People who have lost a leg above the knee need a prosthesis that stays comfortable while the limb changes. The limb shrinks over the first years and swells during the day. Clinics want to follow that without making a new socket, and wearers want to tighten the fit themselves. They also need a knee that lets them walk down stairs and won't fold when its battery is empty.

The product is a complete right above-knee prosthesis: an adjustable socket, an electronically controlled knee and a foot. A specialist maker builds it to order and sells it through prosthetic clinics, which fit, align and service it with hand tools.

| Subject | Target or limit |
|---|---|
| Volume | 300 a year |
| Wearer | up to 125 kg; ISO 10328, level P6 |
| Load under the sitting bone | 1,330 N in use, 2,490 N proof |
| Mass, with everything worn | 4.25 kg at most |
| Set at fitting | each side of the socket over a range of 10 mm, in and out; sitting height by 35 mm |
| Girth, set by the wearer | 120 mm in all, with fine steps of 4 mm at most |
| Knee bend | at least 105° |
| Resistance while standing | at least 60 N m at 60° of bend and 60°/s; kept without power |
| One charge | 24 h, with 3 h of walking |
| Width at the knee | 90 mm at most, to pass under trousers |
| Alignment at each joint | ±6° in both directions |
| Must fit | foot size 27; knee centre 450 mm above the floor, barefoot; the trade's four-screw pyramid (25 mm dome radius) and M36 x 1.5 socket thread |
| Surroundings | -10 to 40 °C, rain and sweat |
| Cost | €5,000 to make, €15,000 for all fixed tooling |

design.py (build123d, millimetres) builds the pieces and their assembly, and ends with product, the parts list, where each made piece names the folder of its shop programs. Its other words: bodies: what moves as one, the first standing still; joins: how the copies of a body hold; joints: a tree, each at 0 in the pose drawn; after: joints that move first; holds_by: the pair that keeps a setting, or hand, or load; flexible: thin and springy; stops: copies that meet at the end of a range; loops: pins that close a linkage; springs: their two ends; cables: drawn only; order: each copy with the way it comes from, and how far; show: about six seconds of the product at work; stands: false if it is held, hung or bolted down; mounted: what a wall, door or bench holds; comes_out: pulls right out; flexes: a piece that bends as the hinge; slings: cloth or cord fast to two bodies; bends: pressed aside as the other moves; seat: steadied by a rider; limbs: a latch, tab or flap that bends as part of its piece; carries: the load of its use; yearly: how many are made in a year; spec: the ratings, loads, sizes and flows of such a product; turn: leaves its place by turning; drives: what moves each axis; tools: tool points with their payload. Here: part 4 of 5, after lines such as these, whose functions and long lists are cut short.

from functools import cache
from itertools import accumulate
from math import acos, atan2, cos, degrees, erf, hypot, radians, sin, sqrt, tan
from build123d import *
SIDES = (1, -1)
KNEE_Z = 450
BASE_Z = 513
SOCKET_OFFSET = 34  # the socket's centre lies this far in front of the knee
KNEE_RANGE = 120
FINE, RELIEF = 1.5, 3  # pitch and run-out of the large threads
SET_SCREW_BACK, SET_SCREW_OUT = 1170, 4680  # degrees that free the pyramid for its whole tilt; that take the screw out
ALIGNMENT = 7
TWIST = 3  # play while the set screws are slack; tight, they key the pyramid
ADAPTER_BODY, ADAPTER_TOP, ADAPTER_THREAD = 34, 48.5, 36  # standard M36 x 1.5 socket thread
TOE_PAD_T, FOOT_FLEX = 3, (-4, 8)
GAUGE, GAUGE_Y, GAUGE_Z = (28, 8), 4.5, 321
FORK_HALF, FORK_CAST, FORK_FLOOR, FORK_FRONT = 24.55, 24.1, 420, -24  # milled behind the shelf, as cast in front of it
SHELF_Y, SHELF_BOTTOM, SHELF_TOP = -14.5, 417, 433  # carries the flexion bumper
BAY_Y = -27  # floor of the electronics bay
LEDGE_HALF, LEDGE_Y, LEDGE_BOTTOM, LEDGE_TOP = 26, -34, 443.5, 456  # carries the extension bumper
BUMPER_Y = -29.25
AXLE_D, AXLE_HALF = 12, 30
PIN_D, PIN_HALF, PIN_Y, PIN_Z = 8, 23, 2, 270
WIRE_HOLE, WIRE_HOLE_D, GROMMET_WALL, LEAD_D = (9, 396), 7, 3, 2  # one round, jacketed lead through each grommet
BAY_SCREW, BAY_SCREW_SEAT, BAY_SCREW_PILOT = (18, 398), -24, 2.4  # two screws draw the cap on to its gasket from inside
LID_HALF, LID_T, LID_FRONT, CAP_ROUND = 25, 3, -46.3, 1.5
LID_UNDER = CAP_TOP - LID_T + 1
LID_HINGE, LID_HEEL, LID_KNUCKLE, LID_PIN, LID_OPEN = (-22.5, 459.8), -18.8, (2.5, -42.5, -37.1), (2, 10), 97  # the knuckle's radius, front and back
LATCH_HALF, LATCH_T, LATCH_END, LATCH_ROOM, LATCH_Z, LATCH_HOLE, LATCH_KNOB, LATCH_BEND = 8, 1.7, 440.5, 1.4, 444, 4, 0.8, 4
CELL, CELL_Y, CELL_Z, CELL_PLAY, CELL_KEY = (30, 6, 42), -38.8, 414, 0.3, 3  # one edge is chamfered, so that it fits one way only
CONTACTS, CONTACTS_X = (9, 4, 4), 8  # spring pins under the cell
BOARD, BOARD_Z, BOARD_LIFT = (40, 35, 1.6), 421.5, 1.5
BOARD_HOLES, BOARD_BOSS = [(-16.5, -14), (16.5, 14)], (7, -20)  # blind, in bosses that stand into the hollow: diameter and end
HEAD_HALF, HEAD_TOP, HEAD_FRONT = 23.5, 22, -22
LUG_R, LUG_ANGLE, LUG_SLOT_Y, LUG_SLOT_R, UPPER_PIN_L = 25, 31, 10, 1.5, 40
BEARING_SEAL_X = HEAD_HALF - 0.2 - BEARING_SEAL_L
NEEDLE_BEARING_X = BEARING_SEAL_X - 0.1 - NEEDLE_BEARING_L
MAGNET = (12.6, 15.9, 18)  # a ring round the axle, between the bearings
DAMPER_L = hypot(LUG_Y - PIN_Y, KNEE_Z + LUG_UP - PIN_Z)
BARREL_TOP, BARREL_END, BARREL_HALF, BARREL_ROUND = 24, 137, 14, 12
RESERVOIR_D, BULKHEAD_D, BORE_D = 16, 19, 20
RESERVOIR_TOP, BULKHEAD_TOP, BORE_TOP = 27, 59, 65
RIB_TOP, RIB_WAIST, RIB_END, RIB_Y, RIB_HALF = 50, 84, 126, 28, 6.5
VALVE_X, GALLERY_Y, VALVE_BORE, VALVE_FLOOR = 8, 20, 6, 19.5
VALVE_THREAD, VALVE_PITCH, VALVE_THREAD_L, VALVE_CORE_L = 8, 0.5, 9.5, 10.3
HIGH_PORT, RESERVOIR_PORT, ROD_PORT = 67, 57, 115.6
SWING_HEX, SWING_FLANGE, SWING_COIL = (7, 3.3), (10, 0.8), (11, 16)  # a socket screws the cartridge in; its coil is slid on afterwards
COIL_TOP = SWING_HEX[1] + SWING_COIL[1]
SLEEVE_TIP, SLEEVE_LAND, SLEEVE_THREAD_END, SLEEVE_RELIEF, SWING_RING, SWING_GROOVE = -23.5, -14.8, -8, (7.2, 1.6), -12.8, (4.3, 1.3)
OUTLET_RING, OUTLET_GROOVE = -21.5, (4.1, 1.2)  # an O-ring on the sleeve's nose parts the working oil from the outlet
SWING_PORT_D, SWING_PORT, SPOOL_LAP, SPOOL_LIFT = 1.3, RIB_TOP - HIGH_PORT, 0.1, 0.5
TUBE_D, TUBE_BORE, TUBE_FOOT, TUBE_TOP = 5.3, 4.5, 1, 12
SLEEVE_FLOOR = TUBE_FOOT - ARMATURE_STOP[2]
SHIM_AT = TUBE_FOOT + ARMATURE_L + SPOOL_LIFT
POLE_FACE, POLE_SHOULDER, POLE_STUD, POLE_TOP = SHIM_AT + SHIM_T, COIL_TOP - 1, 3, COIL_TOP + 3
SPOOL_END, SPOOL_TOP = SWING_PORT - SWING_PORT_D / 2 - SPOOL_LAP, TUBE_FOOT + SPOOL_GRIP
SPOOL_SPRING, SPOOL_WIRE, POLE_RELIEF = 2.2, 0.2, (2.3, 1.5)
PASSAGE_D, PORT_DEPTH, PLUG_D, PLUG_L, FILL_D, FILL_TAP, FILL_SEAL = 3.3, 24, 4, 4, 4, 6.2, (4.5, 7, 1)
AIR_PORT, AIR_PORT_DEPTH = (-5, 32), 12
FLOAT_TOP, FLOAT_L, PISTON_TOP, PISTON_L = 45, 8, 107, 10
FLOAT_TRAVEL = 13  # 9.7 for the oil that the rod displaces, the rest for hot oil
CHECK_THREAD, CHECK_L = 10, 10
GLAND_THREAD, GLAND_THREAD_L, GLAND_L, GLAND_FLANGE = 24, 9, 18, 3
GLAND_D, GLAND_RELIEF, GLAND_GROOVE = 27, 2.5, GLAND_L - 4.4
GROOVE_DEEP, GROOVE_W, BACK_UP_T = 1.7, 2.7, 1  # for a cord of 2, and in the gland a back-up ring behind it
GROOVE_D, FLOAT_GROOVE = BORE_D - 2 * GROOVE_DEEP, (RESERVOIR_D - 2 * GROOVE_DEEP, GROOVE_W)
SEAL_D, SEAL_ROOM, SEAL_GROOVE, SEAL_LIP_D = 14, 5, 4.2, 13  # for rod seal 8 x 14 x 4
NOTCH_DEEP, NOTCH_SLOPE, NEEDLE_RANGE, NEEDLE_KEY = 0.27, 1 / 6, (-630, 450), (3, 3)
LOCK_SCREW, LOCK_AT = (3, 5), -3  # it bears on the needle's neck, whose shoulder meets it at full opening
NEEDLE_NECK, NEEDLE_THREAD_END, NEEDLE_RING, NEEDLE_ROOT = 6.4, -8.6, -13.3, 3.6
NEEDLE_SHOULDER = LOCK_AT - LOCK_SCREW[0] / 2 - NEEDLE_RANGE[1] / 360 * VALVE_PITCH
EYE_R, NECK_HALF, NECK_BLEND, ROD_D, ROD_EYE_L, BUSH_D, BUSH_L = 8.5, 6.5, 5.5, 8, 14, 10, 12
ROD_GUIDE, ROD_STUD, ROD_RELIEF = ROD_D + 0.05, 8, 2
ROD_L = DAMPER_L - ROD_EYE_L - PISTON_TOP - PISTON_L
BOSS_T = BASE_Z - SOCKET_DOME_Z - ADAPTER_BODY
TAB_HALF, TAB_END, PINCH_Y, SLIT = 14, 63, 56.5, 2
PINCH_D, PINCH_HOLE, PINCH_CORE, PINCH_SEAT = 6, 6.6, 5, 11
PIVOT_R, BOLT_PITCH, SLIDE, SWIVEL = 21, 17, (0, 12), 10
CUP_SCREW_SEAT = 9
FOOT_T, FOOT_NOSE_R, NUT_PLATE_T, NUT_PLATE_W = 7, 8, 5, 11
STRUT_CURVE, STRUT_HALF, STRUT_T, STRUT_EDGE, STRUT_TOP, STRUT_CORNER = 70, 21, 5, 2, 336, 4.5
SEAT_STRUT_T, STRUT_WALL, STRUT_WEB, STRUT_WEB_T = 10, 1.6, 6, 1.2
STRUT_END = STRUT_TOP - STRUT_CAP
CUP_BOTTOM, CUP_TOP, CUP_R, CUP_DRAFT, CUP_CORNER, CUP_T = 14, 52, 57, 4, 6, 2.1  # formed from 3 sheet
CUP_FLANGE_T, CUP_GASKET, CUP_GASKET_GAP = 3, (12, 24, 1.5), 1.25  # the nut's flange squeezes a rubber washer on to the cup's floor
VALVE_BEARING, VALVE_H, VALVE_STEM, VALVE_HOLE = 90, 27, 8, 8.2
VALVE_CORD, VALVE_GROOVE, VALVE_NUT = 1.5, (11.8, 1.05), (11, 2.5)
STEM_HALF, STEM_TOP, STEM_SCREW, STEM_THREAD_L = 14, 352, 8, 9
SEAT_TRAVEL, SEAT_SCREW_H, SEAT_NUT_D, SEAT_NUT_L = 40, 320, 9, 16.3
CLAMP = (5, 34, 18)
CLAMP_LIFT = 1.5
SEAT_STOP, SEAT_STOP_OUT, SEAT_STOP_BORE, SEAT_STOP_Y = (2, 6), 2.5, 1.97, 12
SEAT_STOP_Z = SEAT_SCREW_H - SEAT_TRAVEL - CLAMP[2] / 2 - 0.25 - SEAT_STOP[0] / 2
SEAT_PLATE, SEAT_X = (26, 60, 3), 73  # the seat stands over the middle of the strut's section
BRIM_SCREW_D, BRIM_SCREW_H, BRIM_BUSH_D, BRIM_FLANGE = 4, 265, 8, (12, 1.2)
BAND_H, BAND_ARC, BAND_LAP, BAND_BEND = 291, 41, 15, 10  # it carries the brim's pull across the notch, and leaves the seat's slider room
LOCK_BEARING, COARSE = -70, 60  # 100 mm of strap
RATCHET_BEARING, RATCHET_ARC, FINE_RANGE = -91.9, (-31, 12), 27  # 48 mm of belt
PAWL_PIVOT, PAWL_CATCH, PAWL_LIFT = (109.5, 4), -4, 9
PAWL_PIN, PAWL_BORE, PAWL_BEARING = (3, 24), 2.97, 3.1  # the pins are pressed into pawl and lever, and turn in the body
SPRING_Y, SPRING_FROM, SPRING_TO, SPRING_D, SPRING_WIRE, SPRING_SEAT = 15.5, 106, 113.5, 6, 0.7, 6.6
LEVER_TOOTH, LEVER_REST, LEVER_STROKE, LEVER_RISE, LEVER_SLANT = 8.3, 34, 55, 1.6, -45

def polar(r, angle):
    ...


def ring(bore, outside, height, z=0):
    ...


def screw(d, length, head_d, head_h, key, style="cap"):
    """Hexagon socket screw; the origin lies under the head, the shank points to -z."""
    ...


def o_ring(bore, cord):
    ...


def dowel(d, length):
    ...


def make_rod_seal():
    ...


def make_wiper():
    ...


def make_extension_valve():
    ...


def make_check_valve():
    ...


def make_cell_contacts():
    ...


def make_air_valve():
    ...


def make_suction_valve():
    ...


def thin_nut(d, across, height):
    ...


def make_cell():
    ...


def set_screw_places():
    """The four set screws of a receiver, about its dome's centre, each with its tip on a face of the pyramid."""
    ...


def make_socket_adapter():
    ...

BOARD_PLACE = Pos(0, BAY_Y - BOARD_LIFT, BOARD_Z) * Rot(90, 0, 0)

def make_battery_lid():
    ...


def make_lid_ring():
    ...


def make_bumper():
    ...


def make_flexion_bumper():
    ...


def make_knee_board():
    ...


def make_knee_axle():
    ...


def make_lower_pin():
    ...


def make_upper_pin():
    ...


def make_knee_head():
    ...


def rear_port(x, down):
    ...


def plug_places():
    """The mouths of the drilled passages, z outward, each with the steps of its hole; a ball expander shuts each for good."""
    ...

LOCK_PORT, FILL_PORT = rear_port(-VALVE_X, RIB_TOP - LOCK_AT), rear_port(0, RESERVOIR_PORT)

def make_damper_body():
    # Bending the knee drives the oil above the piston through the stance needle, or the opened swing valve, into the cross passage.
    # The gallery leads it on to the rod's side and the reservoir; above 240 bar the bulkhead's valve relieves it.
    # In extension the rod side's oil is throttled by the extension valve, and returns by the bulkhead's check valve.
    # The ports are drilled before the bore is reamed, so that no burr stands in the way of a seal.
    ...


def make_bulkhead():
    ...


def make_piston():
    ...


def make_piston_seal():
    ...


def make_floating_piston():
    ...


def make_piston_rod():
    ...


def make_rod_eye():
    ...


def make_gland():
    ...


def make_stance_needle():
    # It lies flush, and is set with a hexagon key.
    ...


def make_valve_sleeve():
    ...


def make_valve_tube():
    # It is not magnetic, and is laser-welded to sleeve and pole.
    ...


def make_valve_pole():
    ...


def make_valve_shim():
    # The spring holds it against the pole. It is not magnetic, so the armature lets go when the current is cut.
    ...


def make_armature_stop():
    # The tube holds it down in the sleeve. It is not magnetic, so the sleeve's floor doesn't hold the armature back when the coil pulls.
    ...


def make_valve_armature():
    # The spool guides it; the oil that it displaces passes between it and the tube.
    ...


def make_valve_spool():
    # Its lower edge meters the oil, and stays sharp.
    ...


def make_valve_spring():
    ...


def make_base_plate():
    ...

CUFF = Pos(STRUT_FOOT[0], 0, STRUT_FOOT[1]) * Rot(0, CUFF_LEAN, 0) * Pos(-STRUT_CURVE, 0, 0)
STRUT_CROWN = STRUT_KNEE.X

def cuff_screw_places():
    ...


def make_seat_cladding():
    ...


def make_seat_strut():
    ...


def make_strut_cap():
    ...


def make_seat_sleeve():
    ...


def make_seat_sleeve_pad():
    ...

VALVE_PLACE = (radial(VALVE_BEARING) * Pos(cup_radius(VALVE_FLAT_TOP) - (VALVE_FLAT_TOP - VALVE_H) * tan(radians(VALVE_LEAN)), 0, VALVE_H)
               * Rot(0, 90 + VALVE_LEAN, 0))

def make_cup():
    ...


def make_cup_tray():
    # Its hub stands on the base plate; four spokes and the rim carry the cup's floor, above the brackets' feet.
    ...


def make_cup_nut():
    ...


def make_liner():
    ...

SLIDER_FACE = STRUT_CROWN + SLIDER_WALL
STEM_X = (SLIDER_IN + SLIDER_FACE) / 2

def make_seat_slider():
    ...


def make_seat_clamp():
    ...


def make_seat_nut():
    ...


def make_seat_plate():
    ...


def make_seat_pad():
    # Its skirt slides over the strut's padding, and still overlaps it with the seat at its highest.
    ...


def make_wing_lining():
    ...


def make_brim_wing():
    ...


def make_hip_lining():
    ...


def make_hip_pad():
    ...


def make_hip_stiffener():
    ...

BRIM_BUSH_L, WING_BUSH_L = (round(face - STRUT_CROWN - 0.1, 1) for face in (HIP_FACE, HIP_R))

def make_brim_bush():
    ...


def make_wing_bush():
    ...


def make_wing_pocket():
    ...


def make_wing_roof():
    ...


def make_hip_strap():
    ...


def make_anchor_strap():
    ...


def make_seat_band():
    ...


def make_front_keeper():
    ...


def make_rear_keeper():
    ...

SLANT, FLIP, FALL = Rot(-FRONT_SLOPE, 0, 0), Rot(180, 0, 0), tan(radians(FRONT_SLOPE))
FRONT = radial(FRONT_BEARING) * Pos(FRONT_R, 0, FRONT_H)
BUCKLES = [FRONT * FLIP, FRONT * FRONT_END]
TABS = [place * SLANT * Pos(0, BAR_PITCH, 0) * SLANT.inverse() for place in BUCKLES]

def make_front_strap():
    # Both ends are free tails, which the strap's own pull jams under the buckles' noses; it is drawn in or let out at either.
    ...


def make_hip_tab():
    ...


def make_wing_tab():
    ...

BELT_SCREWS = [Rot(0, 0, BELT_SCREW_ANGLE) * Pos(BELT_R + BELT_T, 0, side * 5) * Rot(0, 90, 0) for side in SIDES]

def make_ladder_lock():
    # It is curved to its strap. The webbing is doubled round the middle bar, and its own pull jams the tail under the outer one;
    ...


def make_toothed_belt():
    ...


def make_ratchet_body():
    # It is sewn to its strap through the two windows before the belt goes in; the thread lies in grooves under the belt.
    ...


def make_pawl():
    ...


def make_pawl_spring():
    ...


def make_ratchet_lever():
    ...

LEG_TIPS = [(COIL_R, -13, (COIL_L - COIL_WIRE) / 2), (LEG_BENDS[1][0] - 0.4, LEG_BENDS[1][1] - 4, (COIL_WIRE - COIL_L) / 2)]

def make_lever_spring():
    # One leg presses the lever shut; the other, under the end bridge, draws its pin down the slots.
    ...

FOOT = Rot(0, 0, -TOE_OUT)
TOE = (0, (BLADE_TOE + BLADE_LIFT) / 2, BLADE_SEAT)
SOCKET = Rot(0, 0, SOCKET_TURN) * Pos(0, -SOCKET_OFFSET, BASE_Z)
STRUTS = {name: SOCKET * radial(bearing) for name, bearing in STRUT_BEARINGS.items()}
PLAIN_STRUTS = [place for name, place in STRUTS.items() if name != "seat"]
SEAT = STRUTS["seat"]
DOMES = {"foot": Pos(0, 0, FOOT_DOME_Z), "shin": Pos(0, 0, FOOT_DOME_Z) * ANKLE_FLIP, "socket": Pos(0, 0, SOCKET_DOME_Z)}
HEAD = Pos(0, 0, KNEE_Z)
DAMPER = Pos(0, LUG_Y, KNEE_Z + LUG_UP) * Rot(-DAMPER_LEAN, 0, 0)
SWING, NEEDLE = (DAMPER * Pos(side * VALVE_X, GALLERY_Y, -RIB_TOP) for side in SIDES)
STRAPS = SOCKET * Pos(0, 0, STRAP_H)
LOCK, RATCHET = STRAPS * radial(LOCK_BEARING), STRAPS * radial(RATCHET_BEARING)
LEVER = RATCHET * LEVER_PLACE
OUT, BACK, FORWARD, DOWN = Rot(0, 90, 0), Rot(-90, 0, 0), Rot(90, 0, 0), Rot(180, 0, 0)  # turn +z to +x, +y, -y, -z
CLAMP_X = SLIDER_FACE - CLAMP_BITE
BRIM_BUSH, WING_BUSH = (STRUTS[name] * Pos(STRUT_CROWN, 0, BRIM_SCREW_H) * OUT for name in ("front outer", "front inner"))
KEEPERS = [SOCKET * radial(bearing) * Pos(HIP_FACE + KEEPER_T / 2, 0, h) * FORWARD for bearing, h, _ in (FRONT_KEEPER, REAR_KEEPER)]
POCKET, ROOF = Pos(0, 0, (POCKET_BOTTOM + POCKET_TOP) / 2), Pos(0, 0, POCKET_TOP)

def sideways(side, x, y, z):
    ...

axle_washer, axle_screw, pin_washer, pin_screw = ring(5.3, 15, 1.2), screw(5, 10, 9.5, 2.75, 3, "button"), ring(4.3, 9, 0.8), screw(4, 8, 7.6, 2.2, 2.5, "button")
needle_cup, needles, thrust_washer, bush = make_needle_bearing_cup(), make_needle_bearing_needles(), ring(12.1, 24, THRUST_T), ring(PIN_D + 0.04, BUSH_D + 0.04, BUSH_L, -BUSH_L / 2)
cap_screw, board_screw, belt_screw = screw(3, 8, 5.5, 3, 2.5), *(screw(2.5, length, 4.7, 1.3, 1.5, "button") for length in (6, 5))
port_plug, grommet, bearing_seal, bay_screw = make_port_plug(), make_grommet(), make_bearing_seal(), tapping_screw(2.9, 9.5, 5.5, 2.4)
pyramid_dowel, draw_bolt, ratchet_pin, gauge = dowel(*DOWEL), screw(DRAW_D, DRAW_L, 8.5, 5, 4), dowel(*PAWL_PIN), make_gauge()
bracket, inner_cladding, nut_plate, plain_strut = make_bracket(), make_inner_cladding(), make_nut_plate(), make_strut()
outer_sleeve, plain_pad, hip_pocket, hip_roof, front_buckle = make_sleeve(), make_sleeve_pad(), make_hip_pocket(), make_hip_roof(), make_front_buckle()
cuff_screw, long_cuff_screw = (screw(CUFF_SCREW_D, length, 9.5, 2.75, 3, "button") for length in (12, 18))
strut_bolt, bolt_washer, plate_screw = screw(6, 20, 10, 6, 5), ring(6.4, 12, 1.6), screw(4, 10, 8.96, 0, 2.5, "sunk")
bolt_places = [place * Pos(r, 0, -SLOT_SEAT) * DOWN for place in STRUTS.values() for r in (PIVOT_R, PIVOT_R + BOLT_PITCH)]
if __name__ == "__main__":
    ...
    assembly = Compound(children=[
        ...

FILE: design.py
        *[Pos(s * BAY_SCREW[0], BAY_SCREW_SEAT, BAY_SCREW[1]) * BACK * bay_screw for s in SIDES],  # Bay screw

        Location() * make_battery_lid(),  # Battery lid-1
        Location() * make_lid_ring(),  # Lid O-ring-1
        Pos(LID_HINGE[0], LEDGE_Y - 0.4, LID_HINGE[1]) * FORWARD * dowel(*LID_PIN),  # Lid pin-1
        Pos(0, CELL_Y, CELL_Z) * make_cell(),  # Cell-1
        Pos(CONTACTS_X, CELL_Y, CELL_Z - CONTACTS[2]) * make_cell_contacts(),  # Cell contacts-1
        BOARD_PLACE * make_knee_board(),  # Knee board-1
        *[BOARD_PLACE * Pos(x, y, BOARD[2]) * board_screw for x, y in BOARD_HOLES],  # Board screw
        *[Pos(s * WIRE_HOLE[0], BAY_Y, WIRE_HOLE[1]) * FORWARD * grommet for s in SIDES],  # Grommet
        *[sideways(-s, -FORK_HALF, GAUGE_Y, GAUGE_Z) * gauge for s in SIDES],  # Load gauge
        Pos(0, BUMPER_Y, LEDGE_TOP) * make_bumper(),  # Extension bumper-1
        Pos(0, SHELF_Y, (SHELF_BOTTOM + SHELF_TOP) / 2) * BACK * make_flexion_bumper(),  # Flexion bumper-1
        HEAD * OUT * make_knee_axle(),  # Knee axle-1
        *[sideways(s, AXLE_HALF, 0, KNEE_Z) * axle_washer for s in SIDES],  # Axle washer
        *[sideways(s, AXLE_HALF + 1.2, 0, KNEE_Z) * axle_screw for s in SIDES],  # Axle screw
        Pos(0, PIN_Y, PIN_Z) * OUT * make_lower_pin(),  # Lower pin-1
        *[sideways(s, PIN_HALF, PIN_Y, PIN_Z) * pin_washer for s in SIDES],  # Pin washer
        *[sideways(s, PIN_HALF + 0.8, PIN_Y, PIN_Z) * pin_screw for s in SIDES],  # Pin screw
        HEAD * make_knee_head(),  # Knee head-1
        *[sideways(s, NEEDLE_BEARING_X, 0, KNEE_Z) * needle_cup for s in SIDES],  # Needle cup
        *[sideways(s, NEEDLE_BEARING_X, 0, KNEE_Z) * needles for s in SIDES],  # Needles
        *[sideways(s, BEARING_SEAL_X, 0, KNEE_Z) * bearing_seal for s in SIDES],  # Bearing seal
        *[sideways(s, HEAD_HALF + 0.02, 0, KNEE_Z) * thrust_washer for s in SIDES],  # Thrust washer
        HEAD * OUT * ring(*MAGNET, -MAGNET[2] / 2),  # Angle magnet-1
        DAMPER * Pos(-UPPER_PIN_L / 2, 0, 0) * OUT * make_upper_pin(),  # Upper pin-1
        DAMPER * make_damper_body(),  # Damper body-1
        *[DAMPER * Pos(0, 0, -s) * OUT * bush for s in (0, DAMPER_L)],  # Eye bush
        DAMPER * Pos(0, 0, -FLOAT_TOP - FLOAT_L) * make_floating_piston(),  # Floating piston-1
        DAMPER * Pos(0, 0, -FLOAT_TOP - FLOAT_L / 2) * o_ring(12, 2),  # Float O-ring-1
        DAMPER * Pos(0, 0, -BORE_TOP) * make_bulkhead(),  # Bulkhead-1
        DAMPER * Pos(0, 0, -BORE_TOP) * make_check_valve(),  # Check valve-1
        DAMPER * Pos(0, 0, -PISTON_TOP - PISTON_L) * make_piston(),  # Piston-1
        DAMPER * Pos(0, 0, -PISTON_TOP - PISTON_L / 2) * make_piston_seal(),  # Piston seal-1
        DAMPER * Pos(0, 0, GLAND_GROOVE + GROOVE_W / 2 - BARREL_END) * o_ring(16, 2),  # Bore O-ring-1
        DAMPER * Pos(0, 0, GLAND_GROOVE - BACK_UP_T - BARREL_END) * ring(GROOVE_D, BORE_D, BACK_UP_T),  # Back-up ring-1
        DAMPER * Pos(0, 0, ROD_EYE_L - DAMPER_L) * make_piston_rod(),  # Piston rod-1
        DAMPER * Pos(0, 0, -DAMPER_L) * make_rod_eye(),  # Rod eye-1
        DAMPER * Pos(0, 0, -BARREL_END) * make_gland(),  # Gland-1
        DAMPER * Pos(0, 0, GLAND_L - SEAL_ROOM - BARREL_END) * make_rod_seal(),  # Rod seal-1
        DAMPER * Pos(0, 0, -BARREL_END - GLAND_FLANGE) * make_wiper(),  # Rod wiper-1
        SWING * make_valve_sleeve(),  # Valve sleeve-1
        SWING * Pos(0, 0, SWING_RING) * o_ring(4, 1),  # Sleeve O-ring-1
        SWING * Pos(0, 0, OUTLET_RING) * o_ring(4, 0.8),  # Outlet O-ring-1
        SWING * Pos(0, 0, SLEEVE_FLOOR) * make_armature_stop(),  # Armature stop-1
        SWING * make_valve_tube(),  # Valve tube-1
        SWING * make_valve_pole(),  # Valve pole-1
        SWING * Pos(0, 0, SHIM_AT) * make_valve_shim(),  # Valve shim-1
        SWING * make_valve_armature(),  # Valve armature-1
        SWING * make_valve_spool(),  # Valve spool-1
        SWING * Pos(0, 0, SPOOL_TOP) * make_valve_spring(),  # Valve spring-1
        SWING * Pos(0, 0, SWING_HEX[1]) * ring(TUBE_D + 0.1, *SWING_COIL),  # Valve coil-1
        SWING * Pos(0, 0, COIL_TOP) * ring(3.2, 7, 0.5),  # Coil washer-1
        SWING * Pos(0, 0, COIL_TOP + 0.5) * thin_nut(POLE_STUD, 5.5, 1.5),  # Coil nut-1
        NEEDLE * make_stance_needle(),  # Stance needle-1
        NEEDLE * Pos(0, 0, NEEDLE_RING) * o_ring(3.5, 1.5),  # Needle O-ring-1
        NEEDLE * Pos(0, NEEDLE_NECK / 2 + LOCK_SCREW[1], LOCK_AT) * BACK * screw(*LOCK_SCREW, LOCK_SCREW[0], 0, 1.5, "set"),  # Lock screw-1
        DAMPER * rear_port(0, ROD_PORT) * make_extension_valve(),  # Extension valve-1
        DAMPER * Pos(AIR_PORT[0], BARREL_HALF, -AIR_PORT[1]) * BACK * make_air_valve(),  # Air valve-1
        *[DAMPER * place * port_plug for place, _ in plug_places()],  # Port plug
        DAMPER * FILL_PORT * ring(*FILL_SEAL),  # Fill seal-1
        DAMPER * FILL_PORT * Pos(0, 0, FILL_SEAL[2]) * screw(FILL_D, 6, 7.6, 2.2, 2.5, "button"),  # Fill screw-1
        DOMES["socket"] * make_socket_adapter(),  # Socket adapter-1
        SOCKET * make_base_plate(),  # Base plate-1
        SOCKET * sideways(-1, TAB_HALF, PINCH_Y, -BOSS_T / 2) * screw(PINCH_D, 25, 10, 6, 5),  # Pinch screw-1
        *[place * bolt_washer for place in bolt_places],  # Bolt washer
        *[place * Pos(0, 0, 1.6) * strut_bolt for place in bolt_places],  # Strut bolt
        *[place * Pos(PIVOT_R + BOLT_PITCH / 2, 0, FOOT_T) * nut_plate for place in STRUTS.values()],  # Nut plate
        *[place * bracket for place in STRUTS.values()],  # Bracket
        *[place * CUFF * inner_cladding for place in PLAIN_STRUTS],  # Inner cladding
        SEAT * CUFF * make_seat_cladding(),  # Seat cladding-1
        *[place * CUFF * at * cuff_screw for place in PLAIN_STRUTS for at in cuff_screw_places()],  # Cuff screw
        *[SEAT * CUFF * at * long_cuff_screw for at in cuff_screw_places()],  # Long cuff screw
        *[place * plain_strut for place in PLAIN_STRUTS],  # Strut
        SEAT * make_seat_strut(),  # Seat strut-1
        SEAT * Pos(STRUT_CROWN - STRUT_CURVE, 0, STRUT_END) * make_strut_cap(),  # Strut cap-1
        *[place * outer_sleeve for place in PLAIN_STRUTS],  # Sleeve
        SEAT * make_seat_sleeve(),  # Seat sleeve-1
        *[place * plain_pad for place in PLAIN_STRUTS],  # Sleeve pad
        SEAT * make_seat_sleeve_pad(),  # Seat sleeve pad-1
        SOCKET * make_cup_tray(),  # Cup tray-1
        SOCKET * make_cup(),  # Cup-1
        SOCKET * make_cup_nut(),  # Cup nut-1
        SOCKET * Pos(0, 0, -CUP_SCREW_SEAT) * DOWN * screw(6, 18, 10, 6, 5),  # Cup screw-1
        SOCKET * Pos(0, 0, CUP_BOTTOM + CUP_T) * ring(*CUP_GASKET),  # Cup gasket-1
        SOCKET * VALVE_PLACE * make_suction_valve(),  # Suction valve-1
        SOCKET * VALVE_PLACE * Pos(0, 0, VALVE_GROOVE[1] / 2) * o_ring(VALVE_STEM, VALVE_CORD),  # Valve O-ring-1
        SOCKET * VALVE_PLACE * Pos(0, 0, -CUP_T - VALVE_NUT[1]) * Rot(0, 0, 30) * thin_nut(VALVE_STEM, *VALVE_NUT),  # Valve nut-1
        SOCKET * make_liner(),  # Liner-1
        SEAT * make_seat_slider(),  # Seat slider-1
        *[SEAT * Pos(SLIDER_FACE + SEAT_STOP_OUT - SEAT_STOP[1], s * SEAT_STOP_Y, SEAT_STOP_Z) * OUT * dowel(*SEAT_STOP) for s in SIDES],  # Seat stop
        SEAT * Pos(SEAT_X, 0, STEM_TOP) * make_seat_plate(),  # Seat plate-1
        *[SEAT * Pos(STEM_X, s * STEM_SCREW, STEM_TOP + SEAT_PLATE[2]) * plate_screw for s in SIDES],  # Plate screw
        SEAT * make_seat_pad(),  # Seat pad-1
        SEAT * Pos(CLAMP_X, 0, SEAT_SCREW_H) * make_seat_clamp(),  # Seat clamp-1
        SEAT * Pos(STRUT_CROWN - SEAT_STRUT_T - 0.41, 0, SEAT_SCREW_H) * OUT * make_seat_nut(),  # Seat nut-1
        SEAT * Pos(CLAMP_X + CLAMP[0], 0, SEAT_SCREW_H) * OUT * screw(6, 16, 10.5, 3.3, 4, "button"),  # Seat screw-1
        SOCKET * make_wing_lining(),  # Wing lining-1
        SOCKET * make_brim_wing(),  # Brim wing-1
        SEAT * Pos(0, 0, BAND_H) * make_seat_band(),  # Seat band-1
        PLAIN_STRUTS[0] * POCKET * make_wing_pocket(),  # Wing pocket-1
        PLAIN_STRUTS[0] * ROOF * make_wing_roof(),  # Wing roof-1
        SOCKET * make_hip_lining(),  # Hip lining-1
        SOCKET * make_hip_stiffener(),  # Hip stiffener-1
        SOCKET * make_hip_pad(),  # Hip pad-1
        *[place * POCKET * hip_pocket for place in PLAIN_STRUTS[1:]],  # Hip pocket
        *[place * ROOF * hip_roof for place in PLAIN_STRUTS[1:]],  # Hip roof
        BRIM_BUSH * make_brim_bush(),  # Brim bush-1
        BRIM_BUSH * Pos(0, 0, BRIM_BUSH_L + BRIM_FLANGE[1]) * screw(BRIM_SCREW_D, 20, 7.6, 2.2, 2.5, "button"),  # Brim screw-1
        WING_BUSH * make_wing_bush(),  # Wing bush-1
        WING_BUSH * Pos(0, 0, WING_BUSH_L + BRIM_FLANGE[1]) * screw(BRIM_SCREW_D, 14, 7.6, 2.2, 2.5, "button"),  # Wing screw-1
        SOCKET * make_hip_strap(),  # Hip strap-1
        STRAPS * make_anchor_strap(),  # Anchor strap-1
        KEEPERS[0] * make_front_keeper(),  # Front keeper-1
        KEEPERS[1] * make_rear_keeper(),  # Rear keeper-1
        SOCKET * FRONT * make_front_strap(),  # Front strap-1
        *[SOCKET * place * SLANT * front_buckle for place in BUCKLES],  # Front buckle
        SOCKET * TABS[0] * make_hip_tab(),  # Hip tab-1
        SOCKET * TABS[1] * make_wing_tab(),  # Wing tab-1
        LOCK * make_ladder_lock(),  # Ladder lock-1
        LOCK * make_toothed_belt(),  # Toothed belt-1
        *[LOCK * place * belt_screw for place in BELT_SCREWS],  # Belt screw
        RATCHET * make_ratchet_body(),  # Ratchet body-1
        RATCHET * make_pawl(),  # Pawl-1
        RATCHET * Pos(*PAWL_PIVOT, -PAWL_PIN[1] / 2) * ratchet_pin,  # Pawl pin-1
        RATCHET * Pos(SPRING_FROM, SPRING_Y, 0) * OUT * make_pawl_spring(),  # Pawl spring-1
        LEVER * make_ratchet_lever(),  # Ratchet lever-1
        LEVER * Pos(0, 0, -PAWL_PIN[1] / 2) * ratchet_pin,  # Lever pin-1
        LEVER * make_lever_spring(),  # Lever spring-1
    ])


# ================================================================ product
def made(name, material, finish, **more):
    return {name: {"folder": name.lower().replace(" ", "_"), "material": material, "finish": finish, **more}}


def point(place, *at):
    return [round(v, 3) for v in (place * Pos(*at)).position]


def way(place, *to):
    return [round(v, 5) for v in (place * Pos(*to)).position - place.position]


def thread(male, d, pitch, start, end):
    return {"male": male, "d": d, "pitch": pitch, "from": list(start), "to": list(end)}


def copies(name, first, last):
    return [f"{name}-{n}" for n in range(first, last + 1)]


def put(names, start=None, travel=30, **more):
    return {"put": [names] if isinstance(names, str) else names, **({"from": list(start), "travel": travel} if start else {}), **more}


def group(name, *steps):
    return {"group": name, "steps": list(steps)}


UP, UNDER, RIGHT, LEFT, AHEAD, BEHIND = (0, 0, 1), (0, 0, -1), (1, 0, 0), (-1, 0, 0), (0, -1, 0), (0, 1, 0)
ROD_UP, ROD_DOWN, DAMPER_BACK = way(DAMPER, *UP), way(DAMPER, *UNDER), way(DAMPER, *BEHIND)
SET_SCREWS = {f"{dome} set screw {k + 1}": (f"Set screw-{4 * i + k + 1}", at * place)
              for i, (dome, at) in enumerate(DOMES.items()) for k, place in enumerate(set_screw_places())}
# Blade, sleeve, pad, cladding and the cuff's three screws.
STRUT_COPIES = {**{name: (f"Strut-{n}", f"Sleeve-{n}", f"Sleeve pad-{n}", f"Inner cladding-{n}", *copies("Cuff screw", 3 * n - 2, 3 * n))
                   for n, name in enumerate(STRUTS, 1) if name != "seat"},
                "seat": ("Seat strut-1", "Seat sleeve-1", "Seat sleeve pad-1", "Seat cladding-1", *copies("Long cuff screw", 1, 3))}
STRUT_FITTINGS = {"front inner": ["Wing bush-1", "Wing screw-1"], "front outer": ["Brim bush-1", "Brim screw-1"], "rear outer": [], "seat": ["Strut cap-1", "Seat nut-1"]}


def both_sides(name, travel=20):
    return [put(f"{name}-1", RIGHT, travel), put(f"{name}-2", LEFT, travel)]


def set_screws_in(dome):
    return [put(copy, way(place, *UP), 20) for name, (copy, place) in SET_SCREWS.items() if name.startswith(dome)]


def set_screws_at(dome, turn):
    return {name: turn for name in SET_SCREWS if name.startswith(dome)}


def pyramid_joint(dome, on, moves, holds):
    return {"name": f"{dome} alignment", "type": "ball", "on": on, "moves": moves, "at": point(DOMES[dome], 0, 0, 0), "axis": list(UP),
            "range": {"tilt": [-ALIGNMENT, ALIGNMENT], "lean": [-ALIGNMENT, ALIGNMENT], "turn": [-TWIST, TWIST]},
            "after": set_screws_at(dome, SET_SCREW_BACK), "holds_by": holds}


def lead(colours, apart, *through):
    """Cores side by side."""
    return [{"d": 0.9, "finish": f"{colour} plastic",
             "through": [[body, [round(v + (k - (len(colours) - 1) / 2) * gap, 3) for v, gap in zip(at, apart)], list(to)] for body, at, to in through]}
            for k, colour in enumerate(colours)]


def cord(d, cores, colour, *through):
    """A round, jacketed lead."""
    return {"d": d, "cores": cores, "finish": f"{colour} plastic", "through": [[body, list(at), list(to)] for body, at, to in through]}


def strut_steps(n, name):
    place, (blade, cover, pad, inner, *screws) = STRUTS[name], STRUT_COPIES[name]
    return [group(f"{name} sleeve", put(pad), put(cover, way(place, *RIGHT))),
            group(f"{name} strut", put(f"Bracket-{n}"), put(blade, way(place * CUFF, *UP)), put(inner, way(place * CUFF, *LEFT)),
                  *(put(copy, way(place * CUFF * at, *UP), 20) for copy, at in zip(screws, cuff_screw_places())), put(f"@{name} sleeve", along=blade)),
            put(f"@{name} strut", way(place, *RIGHT), 60), put(f"Nut plate-{n}", UP, 30),
            put(copies("Bolt washer", 2 * n - 1, 2 * n), UNDER, 20), put(copies("Strut bolt", 2 * n - 1, 2 * n), UNDER, 35)]


GAUGE_LEAD = FORK_HALF - 1.5
AL_7075, AL_6061 = "aluminium 7075-T6", "aluminium 6061-T6"
KEEL = "glass-fibre epoxy foot keel, size 27, for 125 kg, tested to ISO 10328, with its bonded sole, toe pad and heel wedge"
BLACK, CLOTH, WEBBING, NYLON, COVER = "black anodised", "#222224 plastic", "#161617 plastic", "#29292b plastic", "#353331 plastic"
product = {
    "name": "Adjustable four-strut socket leg with microprocessor knee",
    "yearly": 300,
    "pieces": {
        **made("Foot shell", "foam", "#8a5a3e plastic"),
        "Sole blade": {"bought": KEEL, "material": "glass-fibre epoxy laminate", "finish": "#cdbb6a plastic", "grams": 144},
        "Foot blade": {"bought": KEEL, "material": "glass-fibre epoxy laminate", "finish": "#cdbb6a plastic", "grams": 270},
        "Toe pad": {"bought": KEEL, "material": "rubber", "finish": "black rubber", "grams": 11},
        "Heel wedge": {"bought": KEEL, "material": "polyurethane foam", "finish": "black rubber", "grams": 45},
        **made("Foot block", AL_7075, BLACK),
        **made("Backing plate", AL_6061, BLACK),
        **made("Pyramid", "stainless steel 420", "stainless steel"),
        **made("Ankle adapter", AL_7075, "polished aluminium"),
        **made("Socket adapter", AL_7075, "polished aluminium", threads=[thread(True, ADAPTER_THREAD, FINE, (0, 0, ADAPTER_BODY + RELIEF), (0, 0, ADAPTER_TOP))]),
        **made("Knee frame", "aluminium A356", "#353331 paint"),
        **made("Shin guard", "PA12", COVER),
        **made("Calf cover", "PA12", COVER),
        **made("Knee cap", "PA12", COVER),
        **made("Battery lid", "PA12", NYLON),
        **made("Cap gasket", "foam", "black rubber"),
        **made("Extension bumper", "TPU", "black rubber"),
        **made("Flexion bumper", "TPU", "black rubber"),
        **made("Knee board", "FR4", "green"),
        **made("Knee axle", "case-hardening steel 16MnCr5", "steel"),
        **made("Lower pin", "stainless steel 420", "stainless steel"),
        **made("Upper pin", "stainless steel 420", "stainless steel"),
        **made("Knee head", AL_7075, BLACK),
        **made("Damper body", AL_7075, BLACK, threads=[thread(False, GLAND_THREAD, FINE, (0, 0, -BARREL_END), (0, 0, GLAND_THREAD_L - BARREL_END)),
                                                       *(thread(False, VALVE_THREAD, VALVE_PITCH, (side * VALVE_X, GALLERY_Y, -RIB_TOP), (side * VALVE_X, GALLERY_Y, -RIB_TOP - VALVE_THREAD_L))
                                                         for side in SIDES)]),
        **made("Floating piston", "acetal (POM)", "white plastic"),
        **made("Bulkhead", AL_7075, "aluminium", threads=[thread(False, CHECK_THREAD, 1, (0, 0, 0), (0, 0, BORE_TOP - BULKHEAD_TOP))]),
        **made("Piston", "brass C360", "brass", threads=[thread(False, 6, 1, (0, 0, 0), (0, 0, PISTON_L))]),
        **made("Piston rod", "stainless steel 420", "chrome", threads=[thread(True, 6, 1, (0, 0, -ROD_RELIEF), (0, 0, -ROD_STUD)),
                                                                      thread(True, 6, 1, (0, 0, ROD_L + ROD_RELIEF), (0, 0, ROD_L + ROD_STUD))]),
        **made("Rod eye", AL_7075, BLACK, threads=[thread(False, 6, 1, (0, 0, ROD_EYE_L), (0, 0, BUSH_D / 2))]),
        **made("Gland", AL_7075, BLACK, threads=[thread(True, GLAND_THREAD, FINE, (0, 0, GLAND_RELIEF), (0, 0, GLAND_THREAD_L - 1.5))]),
        **made("Stance needle", "stainless steel 420", "stainless steel", threads=[thread(True, VALVE_THREAD, VALVE_PITCH, (0, 0, NEEDLE_SHOULDER), (0, 0, NEEDLE_THREAD_END))]),
        **made("Valve sleeve", "stainless steel 430", "stainless steel", threads=[thread(True, VALVE_THREAD, VALVE_PITCH, (0, 0, -SLEEVE_RELIEF[1]), (0, 0, SLEEVE_THREAD_END))]),
        **made("Valve tube", "stainless steel 304", "stainless steel"),
        **made("Valve shim", "brass C260", "brass"),
        **made("Armature stop", "brass C260", "brass"),
        **made("Valve pole", "stainless steel 430", "stainless steel", threads=[thread(True, POLE_STUD, 0.5, (0, 0, POLE_SHOULDER + POLE_RELIEF[1]), (0, 0, POLE_TOP))]),
        **made("Valve armature", "stainless steel 430", "stainless steel"),
        **made("Valve spool", "stainless steel 420", "stainless steel"),
        **made("Valve spring", "stainless steel 304", "stainless steel"),

        **made("Base plate", AL_7075, "aluminium", threads=[thread(False, ADAPTER_THREAD, FINE, (0, SOCKET_OFFSET, -BOSS_T), (0, SOCKET_OFFSET, 0))]),
        **made("Bracket", AL_7075, BLACK),
        **made("Inner cladding", AL_7075, BLACK),
        **made("Seat cladding", AL_7075, BLACK),
        **made("Nut plate", "stainless steel 304", "stainless steel"),
        **made("Strut", AL_7075, BLACK),
        **made("Seat strut", AL_6061, BLACK),
        **made("Strut cap", "PA12", NYLON),
        **made("Sleeve", "fabric", CLOTH),
        **made("Seat sleeve", "fabric", CLOTH),
        **made("Sleeve pad", "fabric", CLOTH),
        **made("Seat sleeve pad", "fabric", CLOTH),
        **made("Cup", "HDPE", "#9a9fa0 plastic"),
        **made("Cup tray", "PA12", "#d8dad8 plastic"),
        **made("Cup nut", AL_6061, "aluminium"),
        **made("Seat slider", AL_7075, BLACK),
        **made("Seat clamp", AL_7075, "aluminium"),
        **made("Seat nut", "stainless steel 420", "stainless steel"),
        **made("Seat plate", AL_6061, BLACK),
        **made("Seat pad", "foam", CLOTH),
        **made("Brim wing", "fabric", CLOTH),
        **made("Wing lining", "foam", CLOTH),
        **made("Wing pocket", "fabric", CLOTH),
        **made("Wing roof", "fabric", CLOTH),
        **made("Hip pad", "fabric", CLOTH),
        **made("Hip lining", "foam", CLOTH),
        **made("Hip stiffener", "PET", "white plastic", flexible=True),
        **made("Hip pocket", "fabric", CLOTH),
        **made("Hip roof", "fabric", CLOTH),
        **made("Brim bush", AL_6061, BLACK),
        **made("Wing bush", AL_6061, BLACK),
        **made("Hip strap", "fabric", WEBBING),
        **made("Anchor strap", "fabric", WEBBING),
        **made("Seat band", "fabric", WEBBING),
        **made("Front strap", "fabric", WEBBING),
        **made("Hip tab", "fabric", WEBBING),
        **made("Wing tab", "fabric", WEBBING),
        **made("Front keeper", "fabric", WEBBING),
        **made("Rear keeper", "fabric", WEBBING),
        **made("Ladder lock", AL_7075, BLACK),
        **made("Ratchet body", "PA12", NYLON),
        **made("Pawl", AL_7075, "aluminium"),
        **made("Ratchet lever", AL_7075, "aluminium"),
        **made("Pawl spring", "stainless steel 304", "stainless steel"),
        "Front buckle": {"bought": "moulded acetal ladder-lock buckle for 50 mm webbing", "material": "acetal (POM)", "finish": "#101011 plastic", "grams": 8.5},
        "Toothed belt": {"bought": "moulded nylon ladder strap for ratchet buckles, 20 wide, 3 mm pitch", "material": "PA6", "finish": NYLON, "grams": 10},
        "Foot sock": {"bought": "knitted ankle sock, size 27", "material": "fabric", "finish": WEBBING, "grams": 20},
        "Cup gasket": {"bought": "rubber washer 12 x 24 x 1.5, EPDM 60", "material": "rubber EPDM", "finish": "black rubber", "grams": 0.6},
        "Back-up ring": {"bought": "split PTFE back-up ring 16.6 x 20 x 1, for O-ring 16 x 2", "material": "PTFE", "finish": "white plastic", "grams": 0.2},
        "Liner": {"bought": "fabric-covered silicone seal-in liner with three sealing beads, size 36", "material": "silicone", "finish": "#c9d0d3 plastic", "grams": 330},
        "Suction valve": {"bought": "one-way suction socket vent M8x0.75, with a groove for its O-ring", "material": "acetal (POM)", "finish": "white plastic", "grams": 5,
                          "threads": [thread(True, VALVE_STEM, 0.75, (0, 0, 0), (0, 0, -CUP_T - VALVE_NUT[1] - 0.5))]},
        "Valve nut": {"bought": "thin panel nut M8x0.75, 11 across flats", "material": "stainless steel 304", "finish": "stainless steel", "grams": 1.1,
                      "threads": [thread(False, VALVE_STEM, 0.75, (0, 0, VALVE_NUT[1]), (0, 0, 0))]},
        "Cell": {"bought": "keyed lithium-ion cell pack 3.7 V 700 mAh with protection, thermistor, pull tab and three contact pads", "material": "ABS", "finish": "blue plastic", "grams": 16},
        "Cell contacts": {"bought": "3-pin spring battery contact block, 2.5 pitch, 2 A, 1.5 stroke, with lead", "material": "gold-plated brass pins in PA6", "finish": "brass", "grams": 0.4},
        "Load gauge": {"bought": "potted foil strain gauge, two T-rosettes 21 apart on one carrier, 5000 ohm, with lead", "material": "bakelite", "finish": "orange plastic", "grams": 1},
        "Valve coil": {"bought": "potted slip-on solenoid coil 3.7 V, 3 W to pull in, 1 W to hold, 4.5 ohm, 360 turns, 11 x 16, with a two-core lead",
                       "material": "copper in a steel can", "finish": "black", "grams": 9},
        "Port plug": {"bought": "ball expander sealing plug 4 x 4, stainless, 450 bar", "material": "stainless steel 304", "finish": "stainless steel", "grams": 0.3},
        "Fill seal": {"bought": "bonded seal M4, 4.5 x 7 x 1, 400 bar", "material": "steel with an NBR lip", "finish": "zinc steel", "grams": 0.15},
        "Extension valve": {"bought": "cartridge throttle check valve M8x0.5, 3 l/min, 250 bar, set by hexagon key, self-locking, with its own seals", "material": "stainless steel 304",
                            "finish": "stainless steel", "grams": 4, "threads": [thread(True, VALVE_THREAD, VALVE_PITCH, (0, 0, 0), (0, 0, -5))]},
        "Check valve": {"bought": "screw-in check and relief valve M10x1, opens at 0.1 bar, 5 l/min, and backward at 240 bar", "material": "stainless steel 304",
                        "finish": "stainless steel", "grams": 4, "threads": [thread(True, CHECK_THREAD, 1, (0, 0, 0), (0, 0, BORE_TOP - BULKHEAD_TOP))]},
        "Air valve": {"bought": "low air charging valve M5 for a needle pump, with its own seal", "material": "brass C360", "finish": "brass", "grams": 1, "threads": [thread(True, 5, 0.8, (0, 0, 0), (0, 0, -4))]},
        "Needle cup": {"bought": "drawn cup needle bearing HK1210, 12 x 16 x 10", "material": "case-hardened sheet steel", "finish": "bright steel", "grams": 2.53},
        "Needles": {"bought": "drawn cup needle bearing HK1210, 12 x 16 x 10", "material": "bearing steel 100Cr6 needles in a steel cage",
                    "finish": "bright steel", "grams": 2.07},
        "Bearing seal": {"bought": "needle bearing sealing ring G 12 x 16 x 3", "material": "rubber NBR", "finish": "black rubber", "grams": 0.5},
        "Piston seal": {"bought": "hydraulic piston seal 20 x 15.1 x 2.2, polyurethane glide ring on its own O-ring, 400 bar", "material": "TPU on rubber NBR", "finish": "blue", "grams": 0.5},
        "Lid O-ring": {"bought": "O-ring 22 x 1.5, NBR 70", "material": "rubber NBR", "finish": "black rubber", "grams": 0.2},
        "Angle magnet": {"bought": "NdFeB ring magnet 15.9 x 12.6 x 18, magnetised across its diameter, epoxy-coated", "material": "NdFeB", "finish": "black", "grams": 10},
        "Lever spring": {"bought": "torsion spring 0.6 x 5.4, 6 turns, crossed legs, wound up 40 degrees as fitted", "material": "stainless spring steel 301", "finish": "stainless steel",
                         "grams": 0.3, "flexible": True},
        "Thrust washer": {"bought": "PTFE thrust washer 12 x 24 x 1", "material": "PTFE", "finish": "white plastic", "grams": 0.7},
        "Eye bush": {"bought": "PTFE-lined plain bearing, 8 bore, 10 outside, 12 long", "material": "steel, bronze and PTFE", "finish": "bronze", "grams": 2.4},
        "Rod seal": {"bought": "hydraulic rod seal 8 x 14 x 4, polyurethane u-cup, 400 bar", "material": "polyurethane 93 shore a", "finish": "blue", "grams": 0.4},
        "Rod wiper": {"bought": "press-in rod wiper 8 x 14 x 3", "material": "rubber NBR", "finish": "black rubber", "grams": 0.4},
        "Axle washer": {"bought": "large washer ISO 7093 M5, 5.3 x 15 x 1.2", "material": "stainless steel 304", "finish": "black zinc", "grams": 1.5},
        "Grommet": {"bought": "rubber sealing grommet IP67 for a 7 mm hole and a 2 mm cable, 3 mm panel", "material": "rubber", "finish": "black rubber", "grams": 0.3},
        "Seat screw": {"bought": "ISO7380 M6x16", "finish": "zinc steel"},  # class 10.9
        "Draw bolt": {"bought": "ISO4762 M5x14", "finish": "black zinc"},  # class 12.9, 9 N m
        **{name: {"bought": size, "finish": "stainless steel"} for name, size in {
            "Set screw": "ISO4026 M8x16", "Cuff screw": "ISO7380 M5x12", "Long cuff screw": "ISO7380 M5x18", "Foot bolt": "ISO7380 M8x25", "Board screw": "ISO7380 M2.5x6",
            "Fill screw": "ISO7380 M4x6", "Coil nut": "ISO4035 M3", "Coil washer": "ISO7089 M3", "Lid pin": "ISO2338 2x10", "Seat stop": "ISO2338 2x6",
            "Pinch screw": "ISO4762 M6x25", "Plate screw": "ISO10642 M4x10", "Lock screw": "ISO4026 M3x5",
            "Belt screw": "ISO7380 M2.5x5", "Pawl pin": "ISO2338 3x24", "Lever pin": "ISO2338 3x24", "Pyramid dowel": "ISO2338 5x10", "Bay screw": "TAPPING 2.9x9.5"}.items()},
        **{name: {"bought": size, "finish": "black zinc"} for name, size in {
            "Strut bolt": "ISO4762 M6x20", "Bolt washer": "ISO7089 M6", "Cup screw": "ISO4762 M6x18", "Brim screw": "ISO7380 M4x20", "Wing screw": "ISO7380 M4x14",
            "Cap screw": "ISO4762 M3x8", "Axle screw": "ISO7380 M5x10", "Pin screw": "ISO7380 M4x8", "Pin washer": "ISO7089 M4"}.items()},
        "Valve O-ring": {"bought": "ORING 8x1.5"},
        "Bore O-ring": {"bought": "ORING 16x2"},
        "Float O-ring": {"bought": "ORING 12x2"},
        # These three hold the working pressure without a back-up ring.
        "Sleeve O-ring": {"bought": "ORING 4x1", "material": "rubber NBR 90 shore a"},
        "Outlet O-ring": {"bought": "ORING 4x0.8", "material": "rubber NBR 90 shore a"},
        "Needle O-ring": {"bought": "ORING 3.5x1.5", "material": "rubber NBR 90 shore a"},
    },
    "bodies": {
        "foot": ["Foot shell-1", "Sole blade-1", "Toe pad-1", "Heel wedge-1", "Foot sock-1"],
        "foot block": ["Foot blade-1", "Foot block-1", "Backing plate-1", *copies("Foot bolt", 1, 2), "Pyramid-1", "Pyramid dowel-1", *copies("Draw bolt", 1, 4)],
        "ankle": ["Ankle adapter-1"],
        "shin": ["Knee frame-1", "Pyramid-2", "Shin guard-1", "Knee cap-1", "Lid pin-1", "Cell-1", "Cell contacts-1", "Knee board-1", *copies("Load gauge", 1, 2),
                 "Pyramid dowel-2", *copies("Draw bolt", 5, 8), "Cap gasket-1", "Flexion bumper-1",
                 "Extension bumper-1", "Knee axle-1", "Lower pin-1", "Calf cover-1", *copies("Cap screw", 1, 4),
                 *(f"{name}-{n}" for n in (1, 2) for name in ("Board screw", "Axle washer", "Axle screw", "Pin washer", "Pin screw", "Needles", "Thrust washer", "Grommet", "Bay screw"))],
        "lid": ["Battery lid-1", "Lid O-ring-1"],
        "knee head": ["Knee head-1", "Pyramid-3", "Pyramid dowel-3", *copies("Draw bolt", 9, 12), *copies("Needle cup", 1, 2), *copies("Bearing seal", 1, 2), "Angle magnet-1", "Upper pin-1"],
        "damper": ["Damper body-1", "Eye bush-1", "Bulkhead-1", "Check valve-1", "Bore O-ring-1", "Back-up ring-1", "Gland-1", "Rod seal-1", "Rod wiper-1",
                   "Valve sleeve-1", "Sleeve O-ring-1", "Outlet O-ring-1", "Armature stop-1",
                   "Valve tube-1", "Valve pole-1", "Valve shim-1", "Valve spring-1", "Valve coil-1", "Coil washer-1", "Coil nut-1",
                   "Extension valve-1", "Lock screw-1", "Air valve-1", "Fill seal-1", "Fill screw-1", *copies("Port plug", 1, 5)],
        "valve spool": ["Valve spool-1", "Valve armature-1"],
        "stance needle": ["Stance needle-1", "Needle O-ring-1"],
        "floating piston": ["Floating piston-1", "Float O-ring-1"],
        "damper rod": ["Piston rod-1", "Piston-1", "Piston seal-1", "Rod eye-1", "Eye bush-2"],
        "socket adapter": ["Socket adapter-1"],
        "socket": ["Base plate-1", "Pinch screw-1", "Cup tray-1", "Cup-1", "Cup nut-1", "Cup gasket-1", "Cup screw-1", "Suction valve-1", "Liner-1",
                   "Valve O-ring-1", "Valve nut-1", "Brim wing-1", "Wing lining-1", "Wing pocket-1", "Wing roof-1", "Seat band-1",
                   "Hip pad-1", "Hip lining-1", "Hip stiffener-1", *copies("Hip pocket", 1, 2), *copies("Hip roof", 1, 2), "Hip strap-1", "Anchor strap-1",
                   "Front keeper-1", "Rear keeper-1", "Front strap-1", *copies("Front buckle", 1, 2), "Hip tab-1", "Wing tab-1"],
        **{f"{name} bolts": [f"Nut plate-{n}", *copies("Strut bolt", 2 * n - 1, 2 * n), *copies("Bolt washer", 2 * n - 1, 2 * n)] for n, name in enumerate(STRUTS, 1)},
        **{f"{name} strut": [f"Bracket-{n}", *STRUT_COPIES[name], *STRUT_FITTINGS[name]] for n, name in enumerate(STRUTS, 1)},
        "seat": ["Seat slider-1", *copies("Seat stop", 1, 2), "Seat plate-1", *copies("Plate screw", 1, 2), "Seat pad-1"],
        "seat clamp": ["Seat clamp-1"],
        "seat screw": ["Seat screw-1"],
        "ladder lock": ["Ladder lock-1", "Toothed belt-1", *copies("Belt screw", 1, 2)],
        "ratchet": ["Ratchet body-1", "Pawl spring-1", "Lever spring-1"],
        "pawl": ["Pawl-1", "Pawl pin-1"],
        "lever": ["Ratchet lever-1", "Lever pin-1"],
        **{name: [copy] for name, (copy, _) in SET_SCREWS.items()},
    },
    # Glue on a thread is permanent, sealing threadlocker. The other screws take the removable grade, and are listed as threads only
    "joins": [
        *([copy, "Damper body-1", "press"] for copy in copies("Port plug", 1, 5)), ["Check valve-1", "Bulkhead-1", "glue"],
        ["Piston-1", "Piston rod-1", "glue"], ["Rod eye-1", "Piston rod-1", "glue"],
        *([f"Pyramid dowel-{n}", host, "press"] for n, host in enumerate(("Foot block-1", "Knee frame-1", "Knee head-1"), 1)),
        ["Foot blade-1", "Toe pad-1", "glue"], ["Toe pad-1", "Sole blade-1", "glue"], ["Heel wedge-1", "Sole blade-1", "glue"],
        ["Sole blade-1", "Foot shell-1", "snap"], ["Foot sock-1", "Foot shell-1", "press"],
        *([copy, "Knee frame-1", "snap"] for copy in copies("Grommet", 1, 2)),
        ["Cell contacts-1", "Knee cap-1", "glue"], ["Bulkhead-1", "Damper body-1", "press"],
        ["Lid pin-1", "Knee cap-1", "glue"], *([copy, "Knee frame-1", "glue"] for copy in copies("Load gauge", 1, 2)), ["Extension bumper-1", "Knee frame-1", "glue"],
        ["Flexion bumper-1", "Knee frame-1", "glue"], ["Knee axle-1", "Knee frame-1", "press"], ["Lower pin-1", "Knee frame-1", "press"],
        *([copy, "Knee head-1", "press"] for copy in copies("Bearing seal", 1, 2)),
        ["Needle cup-1", "Knee head-1", "press"], ["Needle cup-2", "Knee head-1", "press"], ["Upper pin-1", "Knee head-1", "press"],
        ["Angle magnet-1", "Knee head-1", "glue"], ["Eye bush-1", "Damper body-1", "press"], ["Eye bush-2", "Rod eye-1", "press"],
        ["Valve tube-1", "Valve sleeve-1", "weld"], ["Valve tube-1", "Valve pole-1", "weld"], ["Valve spool-1", "Valve armature-1", "press"],
        ["Shin guard-1", "Knee frame-1", "snap"], ["Rod seal-1", "Gland-1", "snap"], ["Rod wiper-1", "Gland-1", "press"],
        ["Liner-1", "Cup-1", "press"], ["Seat nut-1", "Seat strut-1", "press"],
        *([cover, pad, "sew"] for _, cover, pad, *_ in STRUT_COPIES.values()), ["Strut cap-1", "Seat strut-1", "glue"],
        *([copy, "Seat slider-1", "press"] for copy in copies("Seat stop", 1, 2)), ["Seat pad-1", "Seat plate-1", "glue"], ["Pawl pin-1", "Pawl-1", "press"], ["Lever pin-1", "Ratchet lever-1", "press"],
        ["Hip stiffener-1", "Hip lining-1", "glue"], ["Wing roof-1", "Wing pocket-1", "sew"], *([f"Hip roof-{n}", f"Hip pocket-{n}", "sew"] for n in (1, 2)),
        *([copy, "Wing lining-1", "sew"] for copy in ("Wing pocket-1", "Wing roof-1")),
        *([copy, "Hip lining-1", "sew"] for copy in (*copies("Hip pocket", 1, 2), *copies("Hip roof", 1, 2))),
        *([copy, "Brim wing-1", "sew"] for copy in ("Wing lining-1", "Seat band-1", "Hip strap-1", "Anchor strap-1")), ["Wing tab-1", "Seat band-1", "sew"],
        *([copy, "Hip pad-1", "sew"] for copy in ("Hip lining-1", "Front keeper-1", "Rear keeper-1", "Hip tab-1")),
        ["Anchor strap-1", "Ratchet body-1", "sew"],
    ],
    "joints": [
        {"name": "foot flex", "type": "hinge", "on": "foot", "moves": "foot block", "at": point(FOOT, *TOE), "axis": way(FOOT, *RIGHT),
         "range": list(FOOT_FLEX), "flexes": "Toe pad-1"},
        pyramid_joint("foot", "foot block", "ankle", ["Set screw-1", "Pyramid-1"]),
        pyramid_joint("shin", "ankle", "shin", ["Set screw-5", "Pyramid-2"]),
        {"name": "knee", "type": "hinge", "on": "shin", "moves": "knee head", "at": [0, 0, KNEE_Z], "axis": list(LEFT), "range": [0, KNEE_RANGE], "holds_by": "load"},
        {"name": "battery lid", "type": "hinge", "on": "shin", "moves": "lid", "at": [LID_HINGE[0], CELL_Y, LID_HINGE[1]], "axis": list(AHEAD), "range": [0, LID_OPEN],
         "after": {"knee": 90, "lid latch": LATCH_BEND}, "holds_by": ["Lid O-ring-1", "Knee cap-1"]},
        {"name": "damper swing", "type": "hinge", "on": "shin", "moves": "damper rod", "at": [0, PIN_Y, PIN_Z], "axis": list(RIGHT)},
        {"name": "damper stroke", "type": "slide", "on": "damper rod", "moves": "damper", "at": point(DAMPER, 0, 0, -BARREL_END), "axis": ROD_DOWN},
        {"name": "air spring", "type": "slide", "on": "damper", "moves": "floating piston", "at": point(DAMPER, 0, 0, -FLOAT_TOP), "axis": ROD_UP,
         "range": [0, FLOAT_TRAVEL], "holds_by": ["Float O-ring-1", "Damper body-1"]},
        {"name": "stance needle", "type": "screw", "on": "damper", "moves": "stance needle", "at": point(NEEDLE, 0, 0, 0), "axis": ROD_UP, "pitch": VALVE_PITCH,
         "range": list(NEEDLE_RANGE), "holds_by": ["Lock screw-1", "Stance needle-1"]},
        {"name": "swing valve", "type": "slide", "on": "damper", "moves": "valve spool", "at": point(SWING, 0, 0, 0), "axis": ROD_UP, "range": [0, SPOOL_LIFT]},
        pyramid_joint("socket", "knee head", "socket adapter", ["Set screw-9", "Pyramid-3"]),
        # With the pinch screw slack, the base turns on the adapter's thread, which sets the knee's rotation under the socket.
        {"name": "socket rotation", "type": "screw", "on": "socket adapter", "moves": "socket", "at": [0, 0, BASE_Z], "axis": list(UP), "pitch": FINE,
         "range": [0, 360], "holds_by": ["Base plate-1", "Socket adapter-1"]},
        *({"name": name, "type": "screw", "on": "socket adapter" if name.startswith("socket") else "ankle", "moves": name, "at": point(place, 0, 0, 0),
           "axis": way(place, *UP), "pitch": 1.25, "range": [0, SET_SCREW_OUT], "comes_out": True} for name, (_, place) in SET_SCREWS.items()),
        *({"name": f"{name} slide", "type": "slide", "on": "socket", "moves": f"{name} bolts", "at": point(place, PIVOT_R, 0, 0), "axis": way(place, *RIGHT),
           "range": list(SLIDE), "holds_by": [f"Bolt washer-{2 * n}", "Base plate-1"]} for n, (name, place) in enumerate(STRUTS.items(), 1)),
        *({"name": f"{name} swivel", "type": "hinge", "on": f"{name} bolts", "moves": f"{name} strut", "at": point(place, PIVOT_R, 0, 0), "axis": list(UP),
           "range": [-SWIVEL, SWIVEL], "holds_by": [f"Nut plate-{n}", f"Bracket-{n}"]} for n, (name, place) in enumerate(STRUTS.items(), 1)),
        {"name": "seat screw", "type": "screw", "on": "seat strut", "moves": "seat screw", "at": point(SEAT, CLAMP_X, 0, SEAT_SCREW_H), "axis": way(SEAT, *RIGHT),
         "pitch": 1, "range": [0, 4680], "comes_out": True},
        {"name": "seat clamp", "type": "slide", "on": "seat strut", "moves": "seat clamp", "at": point(SEAT, CLAMP_X, 0, SEAT_SCREW_H), "axis": way(SEAT, *RIGHT),
         "range": [0, CLAMP_LIFT], "after": {"seat screw": 360 * CLAMP_LIFT}, "holds_by": ["Seat screw-1", "Seat clamp-1"]},
        {"name": "seat height", "type": "slide", "on": "seat strut", "moves": "seat", "at": point(SEAT, STRUT_CROWN, 0, SEAT_SCREW_H), "axis": list(UP),
         "range": [0, SEAT_TRAVEL], "after": {"seat screw": 360 * CLAMP_LIFT, "seat clamp": CLAMP_LIFT}, "holds_by": ["Seat clamp-1", "Seat slider-1"]},
        {"name": "brim coarse", "type": "hinge", "on": "socket", "moves": "ladder lock", "at": point(STRAPS, 0, 0, 0), "axis": list(UNDER),
         "range": [0, COARSE], "holds_by": ["Ladder lock-1", "Hip strap-1"]},
        {"name": "brim fine", "type": "hinge", "on": "ladder lock", "moves": "ratchet", "at": point(STRAPS, 0, 0, 0), "axis": list(UNDER),
         "range": [0, FINE_RANGE], "after": {"pawl": PAWL_LIFT}, "holds_by": ["Pawl-1", "Toothed belt-1"]},
        {"name": "pawl", "type": "hinge", "on": "ratchet", "moves": "pawl", "at": point(RATCHET, *PAWL_PIVOT, 0), "axis": list(UP), "range": [0, PAWL_LIFT]},
        {"name": "lever", "type": "turn-slide", "on": "ratchet", "moves": "lever", "at": point(LEVER, 0, 0, 0), "axis": way(LEVER, *polar(1, LEVER_SLANT), 0), "about": list(UP),
         "range": {"slide": [0, LEVER_RISE], "turn": [0, LEVER_STROKE]}, "after": {"lever.slide": LEVER_RISE}},
    ],
    "limbs": [{"name": "lid latch", "of": "Battery lid-1", "box": [[-LATCH_HALF - 1, LID_FRONT - 2, LATCH_END - 1], [LATCH_HALF + 1, LID_FRONT + LATCH_T + 0.5, LID_UNDER - 0.5]],
               "at": [0, LID_FRONT + LATCH_T / 2, LID_UNDER - 0.5], "axis": list(RIGHT), "range": [0, LATCH_BEND]}],
    # No axis of the leg has a motor: the wearer moves it, and the processor only lifts the spool of the damper's valve.
    # Its solenoid, at 60 C on a low cell, pulls in with 0.6 N at the start, 1.1 N at 0.2 of lift, 1.6 N at 0.3, 2.5 N at 0.4 and 4.3 N at the end.
    # The ratings are those at full lift, where spring and flow push back hardest: rated on the holding current, peak on the pull-in pulse.
    "drives": [{"joint": "swing valve", "by": ["Valve coil-1", "Valve armature-1"], "rated": 2.5, "peak": 4.3, "speed": 100}],
    "loops": [{"between": ["damper", "knee head"], "at": point(DAMPER, 0, 0, 0), "axis": list(RIGHT)}],
    "stops": [{"joint": "knee", "at": 0, "between": ["Knee head-1", "Extension bumper-1"]},
              {"joint": "knee", "at": KNEE_RANGE, "between": ["Knee head-1", "Flexion bumper-1"]},
              {"joint": "battery lid", "at": LID_OPEN, "between": ["Battery lid-1", "Knee cap-1"]},
              {"joint": "air spring", "at": FLOAT_TRAVEL, "between": ["Floating piston-1", "Damper body-1"]},
              {"joint": "stance needle", "at": NEEDLE_RANGE[1], "between": ["Stance needle-1", "Lock screw-1"]},
              {"joint": "swing valve", "at": 0, "between": ["Valve armature-1", "Armature stop-1"]},
              {"joint": "swing valve", "at": SPOOL_LIFT, "between": ["Valve armature-1", "Valve shim-1"]},
              {"joint": "socket rotation", "at": 0, "between": ["Base plate-1", "Socket adapter-1"]},
              {"joint": "pawl", "at": PAWL_LIFT, "between": ["Pawl-1", "Ratchet body-1"]},
              {"joint": "lever.turn", "at": LEVER_STROKE, "between": ["Ratchet lever-1", "Ratchet body-1"]}],
    "springs": [{"copy": "Valve spring-1", "from": ["damper", point(SWING, 0, 0, SHIM_AT)], "to": ["valve spool", point(SWING, 0, 0, SPOOL_TOP)]},
                {"copy": "Pawl spring-1", "from": ["ratchet", point(RATCHET, SPRING_FROM, SPRING_Y, 0)], "to": ["pawl", point(RATCHET, SPRING_TO, SPRING_Y, 0)]},
                {"copy": "Lever spring-1", "from": ["ratchet", point(LEVER, *LEG_TIPS[1])], "to": ["lever", point(LEVER, *LEG_TIPS[0])]}],
